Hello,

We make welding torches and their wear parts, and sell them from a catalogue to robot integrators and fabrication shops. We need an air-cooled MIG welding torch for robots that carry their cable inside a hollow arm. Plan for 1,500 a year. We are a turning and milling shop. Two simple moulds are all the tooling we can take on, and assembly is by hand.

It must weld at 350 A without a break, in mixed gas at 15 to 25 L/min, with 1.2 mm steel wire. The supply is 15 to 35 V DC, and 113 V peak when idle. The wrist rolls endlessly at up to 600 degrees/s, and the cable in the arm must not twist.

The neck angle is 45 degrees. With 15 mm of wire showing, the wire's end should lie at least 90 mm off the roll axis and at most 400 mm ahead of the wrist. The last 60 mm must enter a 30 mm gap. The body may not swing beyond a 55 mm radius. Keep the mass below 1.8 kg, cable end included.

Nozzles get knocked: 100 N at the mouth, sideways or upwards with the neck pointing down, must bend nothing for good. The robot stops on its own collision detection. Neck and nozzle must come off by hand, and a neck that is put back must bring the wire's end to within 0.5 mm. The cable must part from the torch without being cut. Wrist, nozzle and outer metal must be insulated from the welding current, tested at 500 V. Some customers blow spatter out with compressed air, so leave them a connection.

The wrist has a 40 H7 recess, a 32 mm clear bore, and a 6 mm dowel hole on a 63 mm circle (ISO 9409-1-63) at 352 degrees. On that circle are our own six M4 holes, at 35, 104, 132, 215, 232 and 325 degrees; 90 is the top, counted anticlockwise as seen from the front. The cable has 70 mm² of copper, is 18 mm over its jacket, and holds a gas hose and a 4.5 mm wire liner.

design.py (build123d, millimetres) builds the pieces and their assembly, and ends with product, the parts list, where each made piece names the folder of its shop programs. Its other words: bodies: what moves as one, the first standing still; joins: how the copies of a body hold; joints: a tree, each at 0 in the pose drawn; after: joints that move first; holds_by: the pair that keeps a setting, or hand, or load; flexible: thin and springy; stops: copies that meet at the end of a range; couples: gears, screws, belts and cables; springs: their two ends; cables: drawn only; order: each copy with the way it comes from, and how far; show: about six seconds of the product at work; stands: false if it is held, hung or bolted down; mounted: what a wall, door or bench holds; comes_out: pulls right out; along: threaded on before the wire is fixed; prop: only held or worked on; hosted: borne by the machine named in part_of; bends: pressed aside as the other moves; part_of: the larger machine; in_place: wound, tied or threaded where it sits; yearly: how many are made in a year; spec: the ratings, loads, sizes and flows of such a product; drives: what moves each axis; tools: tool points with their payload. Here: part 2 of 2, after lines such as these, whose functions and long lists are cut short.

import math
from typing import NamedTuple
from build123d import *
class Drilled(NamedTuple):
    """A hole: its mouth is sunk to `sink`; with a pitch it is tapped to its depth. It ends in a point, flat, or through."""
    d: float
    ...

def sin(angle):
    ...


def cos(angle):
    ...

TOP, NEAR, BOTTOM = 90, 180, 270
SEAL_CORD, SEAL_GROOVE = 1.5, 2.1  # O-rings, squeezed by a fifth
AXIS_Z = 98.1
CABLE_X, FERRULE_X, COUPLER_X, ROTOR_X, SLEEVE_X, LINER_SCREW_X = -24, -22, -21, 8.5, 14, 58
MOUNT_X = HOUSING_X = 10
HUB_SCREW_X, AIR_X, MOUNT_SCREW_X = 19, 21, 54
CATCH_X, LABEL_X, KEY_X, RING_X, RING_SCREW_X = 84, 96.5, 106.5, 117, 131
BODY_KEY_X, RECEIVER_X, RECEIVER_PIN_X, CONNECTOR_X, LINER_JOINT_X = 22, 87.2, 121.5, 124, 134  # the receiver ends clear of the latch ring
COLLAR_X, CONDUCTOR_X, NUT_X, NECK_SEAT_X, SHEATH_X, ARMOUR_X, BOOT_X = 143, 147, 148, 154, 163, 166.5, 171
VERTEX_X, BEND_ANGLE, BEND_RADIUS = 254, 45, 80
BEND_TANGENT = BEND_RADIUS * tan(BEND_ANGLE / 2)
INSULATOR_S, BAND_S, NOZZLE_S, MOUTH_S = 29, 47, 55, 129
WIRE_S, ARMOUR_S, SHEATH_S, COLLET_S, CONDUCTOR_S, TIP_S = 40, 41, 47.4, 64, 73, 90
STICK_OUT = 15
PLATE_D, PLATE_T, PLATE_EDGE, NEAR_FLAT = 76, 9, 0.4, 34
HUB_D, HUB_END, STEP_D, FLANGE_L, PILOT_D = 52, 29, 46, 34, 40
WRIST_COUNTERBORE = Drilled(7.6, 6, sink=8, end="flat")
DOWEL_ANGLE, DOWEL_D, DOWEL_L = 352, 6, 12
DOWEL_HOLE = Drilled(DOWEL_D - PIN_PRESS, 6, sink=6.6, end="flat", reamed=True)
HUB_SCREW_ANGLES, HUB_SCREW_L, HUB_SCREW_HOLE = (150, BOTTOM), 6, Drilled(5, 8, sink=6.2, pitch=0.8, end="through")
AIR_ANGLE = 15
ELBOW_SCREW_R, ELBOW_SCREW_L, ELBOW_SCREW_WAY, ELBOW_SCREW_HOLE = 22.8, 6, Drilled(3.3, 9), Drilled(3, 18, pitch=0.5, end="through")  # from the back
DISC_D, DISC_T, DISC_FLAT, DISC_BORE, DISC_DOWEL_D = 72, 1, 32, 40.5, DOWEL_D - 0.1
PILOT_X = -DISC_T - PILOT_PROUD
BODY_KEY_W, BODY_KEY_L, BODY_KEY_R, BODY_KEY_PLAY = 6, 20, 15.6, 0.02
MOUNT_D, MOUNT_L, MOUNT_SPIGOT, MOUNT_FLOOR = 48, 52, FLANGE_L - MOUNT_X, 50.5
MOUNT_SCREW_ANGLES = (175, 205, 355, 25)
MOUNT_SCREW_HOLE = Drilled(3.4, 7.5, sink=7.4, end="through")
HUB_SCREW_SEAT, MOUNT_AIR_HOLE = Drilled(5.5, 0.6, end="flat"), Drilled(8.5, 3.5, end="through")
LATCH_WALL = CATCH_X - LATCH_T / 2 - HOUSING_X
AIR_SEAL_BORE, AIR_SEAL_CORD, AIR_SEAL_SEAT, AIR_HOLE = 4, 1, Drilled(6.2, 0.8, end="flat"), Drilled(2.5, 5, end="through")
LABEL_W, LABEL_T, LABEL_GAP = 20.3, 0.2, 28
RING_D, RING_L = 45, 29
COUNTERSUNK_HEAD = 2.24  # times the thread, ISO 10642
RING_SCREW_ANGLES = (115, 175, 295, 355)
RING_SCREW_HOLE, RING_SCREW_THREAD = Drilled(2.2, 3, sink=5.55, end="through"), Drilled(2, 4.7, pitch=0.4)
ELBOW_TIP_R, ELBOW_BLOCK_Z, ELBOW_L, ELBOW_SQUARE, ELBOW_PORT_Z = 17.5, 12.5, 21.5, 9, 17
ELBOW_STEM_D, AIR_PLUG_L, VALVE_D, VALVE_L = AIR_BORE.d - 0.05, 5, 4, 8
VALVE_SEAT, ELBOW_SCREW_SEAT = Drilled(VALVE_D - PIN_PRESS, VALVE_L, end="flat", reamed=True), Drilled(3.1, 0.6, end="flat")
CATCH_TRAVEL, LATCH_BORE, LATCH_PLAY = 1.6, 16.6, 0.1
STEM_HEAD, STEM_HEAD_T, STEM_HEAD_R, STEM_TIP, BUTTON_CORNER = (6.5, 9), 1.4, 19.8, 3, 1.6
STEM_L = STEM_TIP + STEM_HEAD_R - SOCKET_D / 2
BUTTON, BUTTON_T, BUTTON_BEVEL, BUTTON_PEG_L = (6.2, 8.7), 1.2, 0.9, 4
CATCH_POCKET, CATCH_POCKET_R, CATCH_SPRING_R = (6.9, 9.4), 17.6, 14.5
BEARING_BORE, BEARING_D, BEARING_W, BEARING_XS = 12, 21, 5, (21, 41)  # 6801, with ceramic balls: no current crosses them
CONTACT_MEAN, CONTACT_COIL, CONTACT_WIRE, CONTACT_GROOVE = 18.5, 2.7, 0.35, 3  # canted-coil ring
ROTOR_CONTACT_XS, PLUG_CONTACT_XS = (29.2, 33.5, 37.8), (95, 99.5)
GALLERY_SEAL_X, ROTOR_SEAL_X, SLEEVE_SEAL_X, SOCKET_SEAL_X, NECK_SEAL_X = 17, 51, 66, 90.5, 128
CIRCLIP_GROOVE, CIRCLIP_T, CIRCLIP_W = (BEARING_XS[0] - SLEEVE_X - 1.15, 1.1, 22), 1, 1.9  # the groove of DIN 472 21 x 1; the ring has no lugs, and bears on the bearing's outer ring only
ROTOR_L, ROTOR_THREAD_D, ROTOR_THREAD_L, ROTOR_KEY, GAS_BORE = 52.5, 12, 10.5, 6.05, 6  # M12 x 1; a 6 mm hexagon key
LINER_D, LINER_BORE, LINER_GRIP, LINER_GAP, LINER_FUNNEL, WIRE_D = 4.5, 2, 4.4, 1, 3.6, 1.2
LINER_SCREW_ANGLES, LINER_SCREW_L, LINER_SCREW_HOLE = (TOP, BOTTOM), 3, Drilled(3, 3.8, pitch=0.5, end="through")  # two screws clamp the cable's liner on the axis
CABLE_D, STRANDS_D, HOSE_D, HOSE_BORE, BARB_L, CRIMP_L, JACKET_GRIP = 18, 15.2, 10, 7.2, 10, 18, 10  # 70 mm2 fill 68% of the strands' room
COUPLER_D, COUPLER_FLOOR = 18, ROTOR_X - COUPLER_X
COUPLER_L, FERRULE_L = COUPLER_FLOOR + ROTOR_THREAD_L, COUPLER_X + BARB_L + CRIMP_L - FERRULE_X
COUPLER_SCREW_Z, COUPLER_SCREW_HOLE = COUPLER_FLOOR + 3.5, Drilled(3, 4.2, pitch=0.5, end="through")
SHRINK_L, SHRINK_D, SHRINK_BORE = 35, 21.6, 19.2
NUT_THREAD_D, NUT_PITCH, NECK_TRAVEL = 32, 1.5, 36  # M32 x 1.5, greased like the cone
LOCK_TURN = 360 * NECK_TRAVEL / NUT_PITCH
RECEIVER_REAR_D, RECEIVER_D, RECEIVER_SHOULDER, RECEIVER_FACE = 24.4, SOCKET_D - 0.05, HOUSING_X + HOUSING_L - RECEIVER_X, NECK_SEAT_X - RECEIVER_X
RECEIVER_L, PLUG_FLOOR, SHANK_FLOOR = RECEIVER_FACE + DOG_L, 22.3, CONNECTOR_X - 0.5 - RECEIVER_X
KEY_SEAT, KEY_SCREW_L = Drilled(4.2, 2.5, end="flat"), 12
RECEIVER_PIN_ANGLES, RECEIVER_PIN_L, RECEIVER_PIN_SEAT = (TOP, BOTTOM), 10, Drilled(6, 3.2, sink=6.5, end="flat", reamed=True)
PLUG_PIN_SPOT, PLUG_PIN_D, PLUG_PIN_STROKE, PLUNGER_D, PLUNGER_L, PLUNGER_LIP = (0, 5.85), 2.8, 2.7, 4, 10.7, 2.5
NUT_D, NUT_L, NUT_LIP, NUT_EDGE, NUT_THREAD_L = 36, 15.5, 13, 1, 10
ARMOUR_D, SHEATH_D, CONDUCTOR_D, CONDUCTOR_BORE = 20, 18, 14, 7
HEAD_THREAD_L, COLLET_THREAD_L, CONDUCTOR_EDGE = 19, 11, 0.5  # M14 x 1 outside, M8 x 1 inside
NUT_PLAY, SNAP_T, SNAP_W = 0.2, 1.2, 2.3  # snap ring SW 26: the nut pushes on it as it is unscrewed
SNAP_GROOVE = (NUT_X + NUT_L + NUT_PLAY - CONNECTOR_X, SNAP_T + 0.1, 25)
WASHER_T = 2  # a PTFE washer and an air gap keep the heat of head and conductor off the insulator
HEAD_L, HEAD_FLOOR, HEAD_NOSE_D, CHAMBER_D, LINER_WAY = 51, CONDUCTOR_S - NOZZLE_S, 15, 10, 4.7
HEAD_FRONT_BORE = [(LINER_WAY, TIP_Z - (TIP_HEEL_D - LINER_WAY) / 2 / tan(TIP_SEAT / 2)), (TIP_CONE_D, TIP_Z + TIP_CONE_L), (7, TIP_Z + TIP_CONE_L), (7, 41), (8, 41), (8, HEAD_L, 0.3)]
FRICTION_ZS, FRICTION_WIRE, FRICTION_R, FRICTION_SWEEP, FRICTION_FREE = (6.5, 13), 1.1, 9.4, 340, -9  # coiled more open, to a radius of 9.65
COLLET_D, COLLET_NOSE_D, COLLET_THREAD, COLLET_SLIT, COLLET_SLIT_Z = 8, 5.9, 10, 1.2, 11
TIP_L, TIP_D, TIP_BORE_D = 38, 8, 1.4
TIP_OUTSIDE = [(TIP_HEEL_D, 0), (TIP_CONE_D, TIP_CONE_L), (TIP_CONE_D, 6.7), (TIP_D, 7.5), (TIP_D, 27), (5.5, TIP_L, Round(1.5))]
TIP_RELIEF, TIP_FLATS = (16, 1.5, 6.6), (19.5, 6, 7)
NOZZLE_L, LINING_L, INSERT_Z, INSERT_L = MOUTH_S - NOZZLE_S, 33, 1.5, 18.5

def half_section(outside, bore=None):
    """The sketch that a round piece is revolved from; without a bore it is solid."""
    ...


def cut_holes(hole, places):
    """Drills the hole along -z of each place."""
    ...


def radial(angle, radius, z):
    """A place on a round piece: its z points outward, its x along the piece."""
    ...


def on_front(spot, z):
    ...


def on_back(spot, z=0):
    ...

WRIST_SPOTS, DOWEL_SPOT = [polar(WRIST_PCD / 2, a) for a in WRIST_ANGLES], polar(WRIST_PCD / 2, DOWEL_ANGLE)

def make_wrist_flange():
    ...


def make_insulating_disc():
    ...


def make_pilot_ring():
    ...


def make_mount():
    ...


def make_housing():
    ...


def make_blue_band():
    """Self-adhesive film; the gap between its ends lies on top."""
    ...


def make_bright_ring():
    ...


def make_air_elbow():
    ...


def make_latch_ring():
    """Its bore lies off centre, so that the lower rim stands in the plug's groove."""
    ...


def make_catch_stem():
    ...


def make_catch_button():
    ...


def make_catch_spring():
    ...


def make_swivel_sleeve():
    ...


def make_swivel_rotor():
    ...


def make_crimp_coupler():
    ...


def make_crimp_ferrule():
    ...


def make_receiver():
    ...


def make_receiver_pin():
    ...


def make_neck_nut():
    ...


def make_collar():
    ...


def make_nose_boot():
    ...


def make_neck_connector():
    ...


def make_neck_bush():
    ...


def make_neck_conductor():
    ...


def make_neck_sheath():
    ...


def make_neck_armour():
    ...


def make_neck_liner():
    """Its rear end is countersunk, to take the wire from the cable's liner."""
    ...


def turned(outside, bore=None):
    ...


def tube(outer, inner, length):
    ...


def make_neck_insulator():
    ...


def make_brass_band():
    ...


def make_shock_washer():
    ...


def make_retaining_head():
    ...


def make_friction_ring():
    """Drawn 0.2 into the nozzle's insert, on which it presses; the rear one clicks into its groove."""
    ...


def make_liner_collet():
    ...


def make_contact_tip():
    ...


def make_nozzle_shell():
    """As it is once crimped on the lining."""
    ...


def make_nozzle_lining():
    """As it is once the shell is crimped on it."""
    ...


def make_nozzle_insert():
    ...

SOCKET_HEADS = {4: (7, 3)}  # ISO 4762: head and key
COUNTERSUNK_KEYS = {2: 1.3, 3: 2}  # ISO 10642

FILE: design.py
def socket_screw(d, length, head, key, socket_depth):
    """The shank points to -z; head is the profile above it."""
    with BuildPart() as screw:
        revolve(half_section([(d, -length, 0.12 * d)] + head), Axis.Z)
        with BuildSketch(Plane.XY.offset(head[-1][1])):
            RegularPolygon(key / 2, 6, major_radius=False)
        extrude(amount=-socket_depth, mode=Mode.SUBTRACT)
    return screw.part


def make_cap_screw(d, length):
    head, key = SOCKET_HEADS[d]
    return socket_screw(d, length, [(d, 0), (head, 0), (head, d, 0.1 * d)], key, 0.55 * d)


def make_set_screw(d, length):
    return socket_screw(d, length, [(d, 0, 0.08 * d)], d / 2, 0.39 * min(d, length))


def make_countersunk_screw(d, length):
    head = COUNTERSUNK_HEAD * d
    return socket_screw(d, length, [(d, (d - head) / 2), (head, 0)], COUNTERSUNK_KEYS[d], 0.45 * d)


def make_body_key():
    with BuildPart() as key:
        with BuildSketch():
            SlotOverall(BODY_KEY_L, BODY_KEY_W)
        extrude(amount=BODY_KEY_W)
        chamfer(key.edges().filter_by(Plane.XY), 0.3)
    return key.part


def make_check_valve():
    """It opens toward its origin."""
    with BuildPart() as valve:
        revolve(half_section([(VALVE_D, 0), (VALVE_D, VALVE_L, 0.5)]), Axis.Z)
        cut_holes(Drilled(AIR_HOLE.d, 1.5), [on_back((0, 0)), on_front((0, 0), VALVE_L)])
    return valve.part


def make_plug_pin_case():
    """The spring inside isn't drawn."""
    guide, room, floor = PLUG_PIN_D + 0.06, PLUG_PIN_D + 0.55, PLUNGER_L - 0.8
    return turned([(PLUNGER_D, 0), (PLUNGER_D, PLUNGER_L, 0.5)], [(guide, 0), (guide, PLUNGER_LIP), (room, PLUNGER_LIP), (room, floor), (1, floor), (1, PLUNGER_L)])


def make_plug_pin():
    collar = PLUG_PIN_D + 0.45
    return turned([(PLUG_PIN_D, -PLUG_PIN_STROKE, 0.3), (PLUG_PIN_D, PLUNGER_LIP), (collar, PLUNGER_LIP), (collar, PLUNGER_LIP + 1)])


def make_dowel(d, length):
    return turned([(d, 0, 0.1 * d), (d, length, 0.1 * d)])


def wire_ring(mean, wire, sweep_angle=360):
    with BuildPart() as ring:
        Torus(mean / 2, wire / 2, major_angle=sweep_angle)
    return ring.part


def make_contact_ring():
    with BuildPart() as ring:
        with BuildSketch(Plane.XZ), Locations((CONTACT_MEAN / 2, 0)):
            Circle(CONTACT_COIL / 2)
            Circle(CONTACT_COIL / 2 - CONTACT_WIRE, mode=Mode.SUBTRACT)
        revolve(axis=Axis.Z, revolution_arc=358)
    return ring.part


def make_o_ring(bore, cord=SEAL_CORD):
    return wire_ring(bore + cord, cord)


def make_bearing_inner():
    return turned([(14.9, 0), (14.9, BEARING_W)], [(BEARING_BORE, 0, 0.3), (BEARING_BORE, BEARING_W, 0.3)])


def make_bearing_outer():
    return turned([(BEARING_D, 0, 0.3), (BEARING_D, BEARING_W, 0.3)], [(18.6, 0), (18.6, 0.3), (15, 0.3), (15, BEARING_W - 0.3), (18.6, BEARING_W - 0.3), (18.6, BEARING_W)])


def make_circlip():
    root = CIRCLIP_GROOVE[2]
    with BuildPart() as clip:
        revolve(half_section([(root, 0), (root, CIRCLIP_T)], [(root - 2 * CIRCLIP_W, 0), (root - 2 * CIRCLIP_W, CIRCLIP_T)]), Axis.Z, 335)
    return clip.part


def make_snap_ring():
    root = SNAP_GROOVE[2]
    with BuildPart() as ring:
        revolve(half_section([(root + 2 * SNAP_W, 0), (root + 2 * SNAP_W, SNAP_T)], [(root, 0), (root, SNAP_T)]), Axis.Z, 345)
    return ring.part


def body_at(x):
    """Where a piece of the straight body lies."""
    return Plane((x, 0, AXIS_Z), x_dir=(0, 1, 0), z_dir=(1, 0, 0)).location


def front_at(s):
    """Where a piece beyond the bend lies."""
    return body_at(VERTEX_X) * Rot(X=BEND_ANGLE) * Pos(0, 0, s)


def around(angle, radius, x):
    return body_at(0) * radial(angle, radius, x)


if __name__ == "__main__":
    wrist_screw, mount_screw, ring_screw = make_cap_screw(4, 10), make_countersunk_screw(3, 10), make_countersunk_screw(2, 6)
    hub_screw, liner_screw = make_set_screw(5, HUB_SCREW_L), make_set_screw(3, LINER_SCREW_L)
    receiver_pin, friction_ring, plug_seal = make_receiver_pin(), make_friction_ring(), make_o_ring(13.5)
    inner_ring, outer_ring, contact_ring = make_bearing_inner(), make_bearing_outer(), make_contact_ring()
    elbow_place, plunger_place = around(AIR_ANGLE, ELBOW_TIP_R, AIR_X), body_at(RECEIVER_X + PLUG_FLOOR) * Pos(*PLUG_PIN_SPOT)
    assembly = Compound(children=[
        body_at(0) * make_wrist_flange(),  # Wrist flange-1
        body_at(-DISC_T) * make_insulating_disc(),  # Insulating disc-1
        body_at(PILOT_X) * make_pilot_ring(),  # Pilot ring-1
        *[body_at(PLATE_T - WRIST_COUNTERBORE.depth) * Pos(*spot) * wrist_screw for spot in WRIST_SPOTS],  # Wrist screw
        body_at(DOWEL_HOLE.depth - DOWEL_L) * Pos(*DOWEL_SPOT) * make_dowel(DOWEL_D, DOWEL_L),  # Wrist dowel-1
        body_at(MOUNT_X) * make_mount(),  # Mount-1
        around(TOP, BODY_KEY_R, BODY_KEY_X) * make_body_key(),  # Body key-1
        *[around(a, PILOT_D / 2 - HUB_SCREW_SEAT.depth + HUB_SCREW_L, HUB_SCREW_X) * hub_screw for a in HUB_SCREW_ANGLES],  # Hub set screw
        *[around(a, (MOUNT_D - MOUNT_SCREW_HOLE.sink + 3 * COUNTERSUNK_HEAD) / 2, MOUNT_SCREW_X) * mount_screw for a in MOUNT_SCREW_ANGLES],  # Mount screw
        body_at(HOUSING_X) * make_housing(),  # Housing-1
        body_at(LABEL_X) * Rot(Z=TOP + LABEL_GAP / 2) * make_blue_band(),  # Blue band-1
        body_at(RING_X) * make_bright_ring(),  # Bright ring-1
        *[around(a, (RING_D - RING_SCREW_HOLE.sink + 2 * COUNTERSUNK_HEAD) / 2, RING_SCREW_X) * ring_screw for a in RING_SCREW_ANGLES],  # Ring screw
        elbow_place * make_air_elbow(),  # Air elbow-1
        elbow_place * make_check_valve(),  # Check valve-1
        elbow_place * radial(NEAR, ELBOW_STEM_D / 2 - ELBOW_SCREW_SEAT.depth + ELBOW_SCREW_L, ELBOW_SCREW_R - ELBOW_TIP_R) * make_set_screw(3, ELBOW_SCREW_L),  # Elbow screw-1
        elbow_place * radial(0, ELBOW_SQUARE / 2, ELBOW_PORT_Z) * make_set_screw(5, AIR_PLUG_L),  # Air plug-1
        around(AIR_ANGLE, ELBOW_TIP_R - AIR_SEAL_SEAT.depth / 2, AIR_X) * make_o_ring(AIR_SEAL_BORE, AIR_SEAL_CORD),  # Air seal-1
        body_at(HOUSING_X + LATCH_WALL) * Pos(0, CATCH_TRAVEL / 2) * make_latch_ring(),  # Latch ring-1
        around(TOP, STEM_HEAD_R - STEM_L, CATCH_X - LATCH_PLAY / 2) * make_catch_stem(),  # Catch stem-1
        around(TOP, STEM_HEAD_R + STEM_HEAD_T - BUTTON_PEG_L, CATCH_X - LATCH_PLAY / 2) * make_catch_button(),  # Catch button-1
        around(TOP, CATCH_SPRING_R, CATCH_X) * make_catch_spring(),  # Catch spring-1
        around(TOP, RECEIVER_REAR_D / 2 - KEY_SEAT.depth + KEY_SCREW_L, KEY_X) * make_set_screw(4, KEY_SCREW_L),  # Key screw-1
        body_at(SLEEVE_X) * make_swivel_sleeve(),  # Swivel sleeve-1
        body_at(ROTOR_X) * make_swivel_rotor(),  # Swivel rotor-1
        *[body_at(x) * inner_ring for x in BEARING_XS],  # Bearing inner ring
        *[body_at(x) * outer_ring for x in BEARING_XS],  # Bearing outer ring
        body_at(SLEEVE_X + CIRCLIP_GROOVE[0]) * make_circlip(),  # Circlip-1
        *[body_at(x) * contact_ring for x in ROTOR_CONTACT_XS + PLUG_CONTACT_XS],  # Contact ring
        body_at(GALLERY_SEAL_X) * make_o_ring(24.5),  # Gallery seal-1
        *[body_at(x) * plug_seal for x in (SLEEVE_SEAL_X, NECK_SEAL_X)],  # Plug seal
        body_at(SOCKET_SEAL_X) * make_o_ring(15.5),  # Socket seal-1
        body_at(ROTOR_SEAL_X) * make_o_ring(8.5),  # Gas seal-1
        *[around(a, LINER_D / 2 + LINER_SCREW_L, LINER_SCREW_X) * liner_screw for a in LINER_SCREW_ANGLES],  # Liner screw
        body_at(COUPLER_X) * make_crimp_coupler(),  # Crimp coupler-1
        around(NEAR, COUPLER_D / 2, COUPLER_X + COUPLER_SCREW_Z) * make_set_screw(3, 3),  # Coupler set screw-1
        body_at(FERRULE_X) * make_crimp_ferrule(),  # Crimp ferrule-1
        body_at(CABLE_X) * tube(HOSE_D, HOSE_BORE, COUPLER_X + BARB_L - CABLE_X),  # Cable hose-1
        body_at(CABLE_X) * tube(STRANDS_D, HOSE_D, FERRULE_X + FERRULE_L - CABLE_X),  # Cable strands-1
        body_at(CABLE_X) * tube(CABLE_D, STRANDS_D, FERRULE_X + JACKET_GRIP - CABLE_X),  # Cable jacket-1
        body_at(CABLE_X) * tube(LINER_D, LINER_BORE, LINER_JOINT_X - LINER_GAP - CABLE_X),  # Cable liner-1
        body_at(FERRULE_X) * tube(SHRINK_D, SHRINK_BORE, SHRINK_L),  # Shrink sleeve-1
        body_at(RECEIVER_X) * make_receiver(),  # Receiver-1
        *[around(a, RECEIVER_D / 2 - RECEIVER_PIN_SEAT.depth, RECEIVER_PIN_X) * receiver_pin for a in RECEIVER_PIN_ANGLES],  # Receiver pin
        plunger_place * make_plug_pin_case(),  # Plug pin case-1
        plunger_place * make_plug_pin(),  # Plug pin-1
        body_at(NUT_X) * make_neck_nut(),  # Neck nut-1
        body_at(COLLAR_X) * make_collar(),  # Collar-1
        body_at(CONNECTOR_X) * make_neck_connector(),  # Neck connector-1
        body_at(CONNECTOR_X + SNAP_GROOVE[0]) * make_snap_ring(),  # Snap ring-1
        body_at(CONDUCTOR_X) * make_neck_conductor(),  # Neck conductor-1
        body_at(SHEATH_X) * make_neck_sheath(),  # Neck sheath-1
        body_at(SHEATH_X) * make_neck_bush(),  # Neck bush-1
        body_at(ARMOUR_X) * make_neck_armour(),  # Neck armour-1
        body_at(LINER_JOINT_X) * make_neck_liner(),  # Neck liner-1
        body_at(BOOT_X) * make_nose_boot(),  # Nose boot-1
        front_at(INSULATOR_S) * make_neck_insulator(),  # Neck insulator-1
        front_at(BAND_S) * make_brass_band(),  # Brass band-1
        front_at(NOZZLE_S - WASHER_T) * make_shock_washer(),  # Shock washer-1

        front_at(COLLET_S) * make_liner_collet(),  # Liner collet-1
        front_at(NOZZLE_S) * make_retaining_head(),  # Retaining head-1
        *[front_at(NOZZLE_S + z) * friction_ring for z in FRICTION_ZS],  # Friction ring
        front_at(TIP_S) * make_contact_tip(),  # Contact tip-1
        front_at(NOZZLE_S) * make_nozzle_shell(),  # Nozzle shell-1
        front_at(NOZZLE_S) * make_nozzle_lining(),  # Nozzle lining-1
        front_at(NOZZLE_S + INSERT_Z) * make_nozzle_insert(),  # Nozzle insert-1
        front_at(WIRE_S) * turned([(WIRE_D, 0), (WIRE_D, TIP_S + TIP_L - WIRE_S)]),  # Welding wire-1
    ])


def point(place):
    return [round(v, 3) for v in place.position]


def outward(angle):
    return [0, round(cos(angle), 5), round(sin(angle), 5)]


def copies(name, count, first=1):
    return [f"{name}-{k}" for k in range(first, first + count)]


def made(folder, material, finish, **more):
    return {"folder": folder, "material": material, "finish": finish, **more}


def thread(male, d, start, end, pitch=1):
    return {"male": male, "d": d, "pitch": pitch, "from": [0, 0, start], "to": [0, 0, end]}


def put(names, way, travel, **more):
    return {"put": [names] if isinstance(names, str) else names, "from": way, "travel": travel, **more}


def put_around(name, angles, travel=15):
    return [put(copy, outward(angle), travel) for copy, angle in zip(copies(name, len(angles)), angles)]


FORWARD, BACK, UP = [1, 0, 0], [-1, 0, 0], [0, 0, 1]
DOWN_NECK, UP_NECK = [cos(BEND_ANGLE), 0, -sin(BEND_ANGLE)], [-cos(BEND_ANGLE), 0, sin(BEND_ANGLE)]
AXIS_POINT = point(body_at(0))
CABLE = "coaxial MIG power cable 70 mm2, 350 A, with gas hose"
BEARING = "hybrid ball bearing 6801, 12 x 21 x 5, silicon nitride balls, sealed"
PLUNGER = "spring plunger 4 x 10.7, plain body, flat pin 2.8, stroke 2.7, stainless, 3 to 8 N"
CONDUCTOR_END = [Location((0, 0, VERTEX_X - CONDUCTOR_X), (BEND_ANGLE, 0, 0)) * Pos(0, 0, CONDUCTOR_S - back) for back in (0, HEAD_THREAD_L, COLLET_THREAD_L)]
BEND_MIDDLE = (body_at(VERTEX_X - BEND_TANGENT) * Pos(0, -BEND_RADIUS) * Rot(X=BEND_ANGLE / 2) * Pos(0, BEND_RADIUS))

product = {
    "name": "Robotic MIG welding torch",
    "yearly": 1500,
    "part_of": "hollow-wrist welding robot with wire feeder",
    "stands": False,
    "mounted": ["Insulating disc-1", "Cable jacket-1", *copies("Wrist screw", 6)],
    "pieces": {
        "Wrist flange": made("wrist_flange", "aluminium 6061-T6", "aluminium"),
        "Insulating disc": made("insulating_disc", "phenolic laminate", "#b9b48a plastic"),  # its screws have no bushes: housing and pilot ring are what insulate the wrist
        "Pilot ring": made("pilot_ring", "phenolic laminate", "#b9b48a plastic"),
        "Mount": made("mount", "aluminium 6061-T6", "black anodised"),
        "Housing": made("housing", "phenolic laminate", "black plastic"),
        "Blue band": made("blue_band", "PET", "#17509e plastic", flexible=True),
        "Bright ring": made("bright_ring", "aluminium 6061-T6", "aluminium"),
        "Air elbow": made("air_elbow", "brass C360", "brass"),
        "Latch ring": made("latch_ring", "phenolic laminate", "#b9b48a plastic"),
        "Catch stem": made("catch_stem", "phenolic laminate", "black plastic"),
        "Catch button": made("catch_button", "stainless steel 303", "stainless steel"),
        "Catch spring": made("catch_spring", "stainless steel 304", "stainless steel"),
        "Swivel sleeve": made("swivel_sleeve", "brass C360", "silver"),
        "Swivel rotor": made("swivel_rotor", "copper", "silver", threads=[thread(True, ROTOR_THREAD_D, 0, ROTOR_THREAD_L)]),
        "Crimp coupler": made("crimp_coupler", "copper", "copper", threads=[thread(False, ROTOR_THREAD_D, COUPLER_L, COUPLER_FLOOR)]),
        "Crimp ferrule": made("crimp_ferrule", "copper", "copper"),  # drawn round, as it is before the crimp
        "Receiver": made("receiver", "brass C360", "silver", threads=[thread(True, NUT_THREAD_D, RECEIVER_FACE, RECEIVER_SHOULDER, NUT_PITCH)]),
        "Receiver pin": made("receiver_pin", "phenolic laminate", "#b9b48a plastic"),
        "Neck nut": made("neck_nut", "stainless steel 303", "stainless steel", threads=[thread(False, NUT_THREAD_D, 0, NUT_THREAD_L, NUT_PITCH)]),
        "Collar": made("collar", "PA6-GF30 V0", "black plastic"),
        "Neck connector": made("neck_connector", "brass C360", "brass"),
        "Neck bush": made("neck_bush", "phenolic laminate", "#b9b48a plastic"),
        "Neck conductor": made("neck_conductor", "copper", "copper", threads=[
            {"male": male, "d": d, "pitch": 1, "from": point(CONDUCTOR_END[0]), "to": point(end)} for male, d, end in zip((True, False), (CONDUCTOR_D, COLLET_D), CONDUCTOR_END[1:])]),
        "Neck armour": made("neck_armour", "stainless steel 304", "stainless steel"),
        "Nose boot": made("nose_boot", "silicone", "black rubber"),
        "Neck insulator": made("neck_insulator", "PTFE", "black plastic"),  # glass filled, for 260 C; its pigment doesn't conduct
        "Shock washer": made("shock_washer", "PTFE", "white plastic"),
        "Brass band": made("brass_band", "brass C360", "brass"),
        "Liner collet": made("liner_collet", "brass C360", "brass", threads=[thread(True, COLLET_D, 0, COLLET_THREAD)]),
        "Retaining head": made("retaining_head", "brass C360", "brass", threads=[thread(False, CONDUCTOR_D, 0, HEAD_FLOOR), thread(False, TIP_D, HEAD_L, HEAD_FRONT_BORE[-2][1])]),
        "Friction ring": made("friction_ring", "stainless spring steel 301", "stainless steel", flexible=True),
        "Contact tip": made("contact_tip", "copper", "copper", threads=[thread(True, TIP_D, TIP_OUTSIDE[2][1], TIP_RELIEF[0])]),
        "Nozzle shell": made("nozzle_shell", "copper", "copper", set=True),
        "Nozzle lining": made("nozzle_lining", "PTFE", "white plastic", set=True),  # glass filled, for 260 C
        "Nozzle insert": made("nozzle_insert", "brass C360", "brass"),
        "Wrist screw": {"bought": "ISO4762 M4x10", "finish": "blackened steel", "hosted": True},
        "Wrist dowel": {"bought": "ISO2338 6x12"},
        "Hub set screw": {"bought": "ISO4026 M5x6", "finish": "blackened steel"},
        "Mount screw": {"bought": "ISO10642 M3x10", "finish": "stainless steel"},
        "Ring screw": {"bought": "ISO10642 M2x6", "finish": "stainless steel"},
        "Air plug": {"bought": "ISO4026 M5x5", "finish": "stainless steel"},  # in thread sealant
        "Key screw": {"bought": "nylon set screw M4 x 12", "material": "PA6", "finish": "white plastic", "grams": 0.2, "threads": [thread(True, 4, 0, -KEY_SCREW_L, 0.7)]},
        "Coupler set screw": {"bought": "ISO4026 M3x3"},
        "Liner screw": {"bought": "ISO4026 M3x3"},
        "Elbow screw": {"bought": "ISO4026 M3x6"},
        "Body key": {"bought": "parallel key DIN6885 A 6 x 6 x 20, steel C45", "material": "steel C45", "finish": "bright steel", "grams": 5.29},
        "Check valve": {"bought": "press-in check valve cartridge 4 x 8, opens at 0.5 bar, 10 bar", "material": "stainless steel 303", "finish": "stainless steel", "grams": 0.5},
        "Plug pin case": {"bought": PLUNGER, "material": "stainless steel 303", "finish": "stainless steel", "grams": 0.5},
        "Plug pin": {"bought": PLUNGER, "material": "hardened stainless steel 420", "finish": "stainless steel", "grams": 0.3},
        "Bearing inner ring": {"bought": BEARING, "material": "bearing steel 100Cr6", "finish": "steel", "grams": 2},
        "Bearing outer ring": {"bought": BEARING, "material": "bearing steel 100Cr6", "finish": "steel", "grams": 3.5},
        "Circlip": {"bought": "spiral bore circlip without lugs 21 x 1, 1.9 wide, groove 22 x 1.1", "material": "spring steel", "finish": "blackened spring steel", "grams": 1, "flexible": True},
        "Snap ring": {"bought": "shaft circlip without lugs SW 26 x 1.2, groove 25 x 1.3", "material": "spring steel", "finish": "steel, oiled", "grams": 1.8, "flexible": True},
        "Contact ring": {"bought": "canted-coil contact spring, welded ring 16 x 2.7, silver plated, 200 A", "material": "phosphor bronze", "finish": "silver", "grams": 1, "flexible": True},
        "Air seal": {"bought": "ORING 4x1", "material": "rubber FKM"},
        "Gallery seal": {"bought": "ORING 24.5x1.5", "material": "rubber FKM"},
        "Plug seal": {"bought": "ORING 13.5x1.5", "material": "rubber FKM"},
        "Socket seal": {"bought": "ORING 15.5x1.5", "material": "rubber FKM"},
        "Gas seal": {"bought": "ORING 8.5x1.5", "material": "rubber FKM"},
        "Cable hose": {"bought": CABLE, "material": "rubber NBR", "finish": "black rubber", "grams": 0.6},
        "Cable strands": {"bought": CABLE, "material": "copper", "finish": "copper", "grams": 19},
        "Cable jacket": {"bought": CABLE, "material": "rubber EPDM", "finish": "black rubber", "grams": 1},
        "Cable liner": {"bought": "coiled steel MIG liner 4.5 x 2, from the feeder", "material": "spring steel", "finish": "steel", "grams": 12},
        "Shrink sleeve": {"bought": "heat-shrink sleeve 24/8, 35 long, adhesive lined", "material": "TPE", "finish": "black rubber", "grams": 2},
        "Neck sheath": {"bought": "silicone-coated glass fibre sleeving 14 x 2, 260 C", "material": "silicone", "finish": "#a8452c rubber", "grams": 16},
        "Neck liner": {"bought": "coiled steel MIG liner 4.5 x 2", "material": "spring steel", "finish": "steel", "grams": 16, "flexible": True},
        "Welding wire": {"bought": "ER70S-6 welding wire 1.2", "material": "mild steel S235", "finish": "copper", "grams": 0.8, "prop": True},
    },
    "bodies": {
        "cable": ["Cable hose-1", "Crimp ferrule-1", "Cable strands-1", "Cable jacket-1", "Shrink sleeve-1", "Crimp coupler-1", "Coupler set screw-1", "Swivel rotor-1", "Gas seal-1",
                  "Liner screw-2", *copies("Bearing inner ring", 2), *copies("Contact ring", 3)],
        "liner": ["Cable liner-1"],
        "liner screw": ["Liner screw-1"],
        "swivel": ["Swivel sleeve-1", "Circlip-1", "Gallery seal-1", "Plug seal-1", *copies("Bearing outer ring", 2)],
        "torch": ["Wrist flange-1", "Insulating disc-1", "Pilot ring-1", "Wrist dowel-1", "Mount-1", "Body key-1", "Housing-1", "Blue band-1", "Bright ring-1", "Air elbow-1",
                  "Check valve-1", "Elbow screw-1", "Air plug-1", "Air seal-1", "Catch spring-1", "Key screw-1", "Receiver-1", "Socket seal-1", "Plug pin case-1",
                  *copies("Receiver pin", 2), *copies("Contact ring", 2, 4), *copies("Wrist screw", 6), *copies("Hub set screw", 2), *copies("Mount screw", 4), *copies("Ring screw", 4)],
        "catch": ["Latch ring-1", "Catch stem-1", "Catch button-1"],
        "plug pin": ["Plug pin-1"],
        "neck": ["Neck connector-1", "Plug seal-2", "Snap ring-1", "Neck conductor-1", "Neck sheath-1", "Neck bush-1", "Neck armour-1", "Neck liner-1", "Nose boot-1", "Neck insulator-1",
                 "Brass band-1", "Shock washer-1", "Liner collet-1", "Retaining head-1", "Contact tip-1", *copies("Friction ring", 2)],
        "collar": ["Neck nut-1", "Collar-1"],
        "nozzle": ["Nozzle shell-1", "Nozzle lining-1", "Nozzle insert-1"],
        "wire": ["Welding wire-1"],
    },
    "joins": [
        ["Cable strands-1", "Crimp coupler-1", "crimp"],  # on a mandrel
        ["Crimp ferrule-1", "Cable strands-1", "crimp"],
        ["Crimp ferrule-1", "Cable jacket-1", "crimp"],  # strain relief; through jacket and strands it clamps the hose too
        ["Cable hose-1", "Crimp coupler-1", "press"],  # over the barb
        ["Shrink sleeve-1", "Crimp ferrule-1", "press"],  # shrunk on with heat
        *[[ring, "Swivel rotor-1", "press"] for ring in copies("Bearing inner ring", 2)],
        ["Wrist dowel-1", "Wrist flange-1", "press"],
        ["Pilot ring-1", "Wrist flange-1", "press"],
        ["Insulating disc-1", "Wrist dowel-1", "press"],  # only until the wrist screws clamp it
        ["Blue band-1", "Housing-1", "glue"],
        ["Check valve-1", "Air elbow-1", "press"],
        ["Plug pin case-1", "Receiver-1", "glue"],  # retaining compound, for 200 C
        ["Receiver-1", "Housing-1", "glue"],  # heat-cured epoxy takes up the play; the pins go in before it sets
        *[[pin, "Housing-1", "press"] for pin in copies("Receiver pin", 2)],
        ["Catch stem-1", "Latch ring-1", "glue"],  # epoxy
        ["Catch button-1", "Catch stem-1", "glue"],  # epoxy
        ["Collar-1", "Neck nut-1", "overmould"],  # on its knurl
        ["Neck conductor-1", "Neck connector-1", "solder"],  # silver brazed at 680 C and pickled, before anything else goes on; the bend is then made square to the wide dog's slot
        ["Neck bush-1", "Neck connector-1", "press"],
        ["Neck armour-1", "Neck bush-1", "press"],
        ["Shock washer-1", "Brass band-1", "press"],
        ["Neck sheath-1", "Neck conductor-1", "press"],  # slid on, and locked by the bend
        ["Neck armour-1", "Neck sheath-1", "press"],  # slid on, and locked by the bend
        ["Nose boot-1", "Neck armour-1", "press"],
        ["Neck insulator-1", "Brass band-1", "press"],
        ["Neck liner-1", "Liner collet-1", "press"],  # the collet is set on its thread, so that the head's cone closes its fingers
        ["Nozzle shell-1", "Nozzle lining-1", "crimp"],
        ["Nozzle insert-1", "Nozzle lining-1", "press"],  # knurled
    ],
    "joints": [
        # The robot's wrist turns and holds the torch, while the cable stands still
        {"name": "wrist roll", "type": "hinge", "on": "cable", "moves": "swivel", "at": AXIS_POINT, "axis": FORWARD, "holds_by": "load"},
        {"name": "cable plug", "type": "slide", "on": "swivel", "moves": "torch", "at": AXIS_POINT, "axis": FORWARD, "range": [0, 145], "comes_out": True,
         "after": {"cable catch": CATCH_TRAVEL}, "holds_by": ["Latch ring-1", "Swivel sleeve-1"]},
        {"name": "plug key", "type": "slide", "on": "torch", "moves": "plug pin", "at": point(body_at(RECEIVER_X + PLUG_FLOOR) * Pos(*PLUG_PIN_SPOT)), "axis": FORWARD,
         "range": [0, PLUG_PIN_STROKE], "holds_by": ["Plug pin-1", "Plug pin case-1"]},
        # With the cable unplugged, half a turn of the upper screw frees the liner, which is drawn out at the feeder
        {"name": "liner clamp", "type": "screw", "on": "cable", "moves": "liner screw", "at": point(body_at(LINER_SCREW_X)), "axis": UP, "pitch": LINER_SCREW_HOLE.pitch, "range": [0, 180]},
        {"name": "liner change", "type": "slide", "on": "cable", "moves": "liner", "at": AXIS_POINT, "axis": BACK, "range": [0, 160], "comes_out": True,
         "after": {"liner clamp": 180}, "holds_by": ["Liner screw-1", "Cable liner-1"]},
        {"name": "cable catch", "type": "slide", "on": "torch", "moves": "catch", "at": point(body_at(CATCH_X)), "axis": [0, 0, -1], "range": [0, CATCH_TRAVEL]},
        {"name": "neck lock", "type": "hinge", "on": "neck", "moves": "collar", "at": point(body_at(NUT_X)), "axis": FORWARD, "range": [0, LOCK_TURN]},
        {"name": "neck change", "type": "slide", "on": "torch", "moves": "neck", "at": point(body_at(NECK_SEAT_X)), "axis": FORWARD, "range": [0, NECK_TRAVEL], "comes_out": True},
        {"name": "nozzle change", "type": "slide", "on": "neck", "moves": "nozzle", "at": point(front_at(NOZZLE_S)), "axis": DOWN_NECK, "range": [0, 80], "comes_out": True,
         "holds_by": ["Friction ring-1", "Nozzle insert-1"]},
        {"name": "wire feed", "type": "slide", "on": "neck", "moves": "wire", "at": point(front_at(TIP_S)), "axis": DOWN_NECK, "range": [0, 90], "comes_out": True, "holds_by": "load"},
    ],
    "couples": [{"follows": "neck change", "drive": "neck lock", "ratio": NUT_PITCH / 360, "between": ["Receiver-1", "Neck nut-1"]}],
    "stops": [
        {"joint": "cable catch", "at": 0, "between": ["Latch ring-1", "Housing-1"]},
        {"joint": "cable catch", "at": CATCH_TRAVEL, "between": ["Latch ring-1", "Housing-1"]},
    ],
    "bends": [[ring, "Nozzle insert-1"] for ring in copies("Friction ring", 2)],
    "springs": [{"copy": "Catch spring-1", "from": ["torch", point(around(TOP, CATCH_SPRING_R, CATCH_X))], "to": ["catch", point(around(TOP, STEM_HEAD_R, CATCH_X))]}],
    # One rail: the welding source, 15 to 35 V DC (113 V peak when idle), 350 A, wire positive, by the cable in the arm. It passes strands, coupler, rotor, contact rings, sleeve,
    # contact rings, receiver, cone, connector, conductor, head and tip, and returns through the work. The robot drives the wrist and stops on a collision; its feeder pushes the wire.
    "cables": [
        {"d": WIRE_D, "finish": "copper", "through": [["cable", point(body_at(CABLE_X)), FORWARD], ["neck", point(body_at(CONNECTOR_X)), FORWARD],
                                                      ["neck", point(body_at(VERTEX_X - BEND_TANGENT)), FORWARD],
                                                      ["neck", point(BEND_MIDDLE), [cos(BEND_ANGLE / 2), 0, -sin(BEND_ANGLE / 2)]],
                                                      ["neck", point(front_at(BEND_TANGENT)), DOWN_NECK], ["wire", point(front_at(WIRE_S)), DOWN_NECK]]},
    ],
    "drives": [],
    "tools": [{"on": "Contact tip-1", "at": point(front_at(TIP_S + TIP_L + STICK_OUT)), "payload_kg": 0}],
    "order": [  # screws go in with thread locker, contact rings and their tracks with contact grease
        {"put": ["Housing-1"]},
        put("Latch ring-1", FORWARD, 70),
        put("Catch spring-1", UP, 15),
        put("Catch stem-1", UP, 18),
        put("Catch button-1", UP, 10),
        {"group": "receiver", "steps": [
            {"put": ["Receiver-1"]},
            put(["Plug pin case-1", "Plug pin-1"], BACK, 40),
            put("Contact ring-5", BACK, 20),
            put("Contact ring-4", BACK, 20),
            put("Socket seal-1", BACK, 10)]},
        put("@receiver", FORWARD, 65),
        *put_around("Receiver pin", RECEIVER_PIN_ANGLES),
        put("Key screw-1", UP, 22),
        put("Bright ring-1", FORWARD, 60),
        *put_around("Ring screw", RING_SCREW_ANGLES),
        put("Mount-1", BACK, 60),
        put("Body key-1", UP, 12),
        *put_around("Mount screw", MOUNT_SCREW_ANGLES),
        put("Wrist flange-1", BACK, 30),
        *put_around("Hub set screw", HUB_SCREW_ANGLES),
        put("Air seal-1", outward(AIR_ANGLE), 15),
        {"group": "elbow", "steps": [{"put": ["Air elbow-1"]}, put("Check valve-1", outward(AIR_ANGLE + 180), 10), put("Air plug-1", FORWARD, 8)]},
        put("@elbow", outward(AIR_ANGLE), 15),
        put("Elbow screw-1", BACK, 22),
        put("Pilot ring-1", BACK, 15),
        put("Wrist dowel-1", BACK, 12),
        put("Insulating disc-1", BACK, 12),
        {"put": ["Blue band-1"], "in_place": "wound"},
        {"group": "swivel", "steps": [
            {"put": ["Swivel rotor-1"]},
            put("Contact ring-2", FORWARD, 30),
            put("Contact ring-3", FORWARD, 30),
            put("Contact ring-1", BACK, 30),
            put(["Bearing inner ring-1", "Bearing outer ring-1"], BACK, 25),
            put(["Bearing inner ring-2", "Bearing outer ring-2"], FORWARD, 25),
            put("Gas seal-1", FORWARD, 15),
            put("Swivel sleeve-1", FORWARD, 50),
            put("Circlip-1", BACK, 20),
            put("Gallery seal-1", BACK, 25),
            put("Plug seal-1", FORWARD, 55),
            put("Crimp coupler-1", BACK, 15),
            put("Coupler set screw-1", outward(NEAR), 10),
            put("Crimp ferrule-1", BACK, 35),
            put(["Cable hose-1", "Cable strands-1", "Cable jacket-1"], BACK, 35),
            put("Shrink sleeve-1", BACK, 45),
            put("Cable liner-1", BACK, 160),
            *put_around("Liner screw", LINER_SCREW_ANGLES, 10)]},
        put("@swivel", BACK, 145, aside={copy: [0, 0, -CATCH_TRAVEL] for copy in ("Latch ring-1", "Catch stem-1", "Catch button-1")}),
        {"group": "neck", "steps": [
            {"put": ["Neck conductor-1"]},
            put("Neck connector-1", BACK, 40),
            {"put": ["Neck sheath-1"], "along": "Neck conductor-1"},  # sheath, bush and armour go on straight, and the three tubes are bent together
            {"put": ["Neck bush-1"], "along": "Neck sheath-1"},
            {"put": ["Neck armour-1"], "along": "Neck sheath-1"},
            {"group": "collar", "steps": [{"put": ["Collar-1"]}, put("Neck nut-1", BACK, 25)]},  # they leave the mould as one
            {"put": ["@collar"], "along": "Neck armour-1"},
            put("Snap ring-1", FORWARD, 40),
            {"put": ["Nose boot-1"], "along": "Neck armour-1"},
            put("Plug seal-2", BACK, 10),
            {"group": "insulator", "steps": [{"put": ["Neck insulator-1"]}, put("Brass band-1", DOWN_NECK, 12), put("Shock washer-1", DOWN_NECK, 5)]},
            put("@insulator", DOWN_NECK, 50),
            {"put": ["Neck liner-1"], "in_place": "threaded"},
            put("Liner collet-1", DOWN_NECK, 30),
            {"group": "head", "steps": [{"put": ["Retaining head-1"]}, {"put": copies("Friction ring", 2), "in_place": "opened"}]},
            put("@head", DOWN_NECK, 40),
            put("Contact tip-1", DOWN_NECK, 20)]},
        put("@neck", FORWARD, 60),  # the collar is screwed on over the last 6 mm
        {"group": "nozzle", "steps": [{"put": ["Nozzle lining-1"]}, put("Nozzle insert-1", UP_NECK, 25), put("Nozzle shell-1", DOWN_NECK, 40)]},
        put("@nozzle", DOWN_NECK, 80),
        put(copies("Wrist screw", 6), FORWARD, 20),
        put("Welding wire-1", DOWN_NECK, 95),
    ],
    "show": [
        {"move": {"wire feed": STICK_OUT}, "seconds": 0.7},
        {"move": {"wrist roll": 360}, "seconds": 2},
        {"move": {"nozzle change": 60}, "seconds": 0.6},
        {"move": {"nozzle change": 0}, "seconds": 0.6},
        {"move": {"neck lock": LOCK_TURN}, "seconds": 1.5},
        {"move": {"neck lock": 0, "wire feed": 0}, "seconds": 1.5},
    ],
    "spec": {
        "grams": 1510,
        "volts": 35,
        "mates": [["Wrist flange-1", "PCD 63"]],
        "loads": [{"on": "Nozzle shell-1", "newtons": 100, "way": way, "at": point(front_at(MOUTH_S))} for way in ([0, 1, 0], UP)]
        + [{"joint": "neck lock", "newton_metres": 5}],
        "flows": [{"of": "argon and CO2 shielding gas", "bar": 0.5, "in": point(body_at(CABLE_X + 1) * Pos(0, 2.9)), "out": point(front_at(MOUTH_S - 2) * Pos(0, 5.5))}],
    },
}
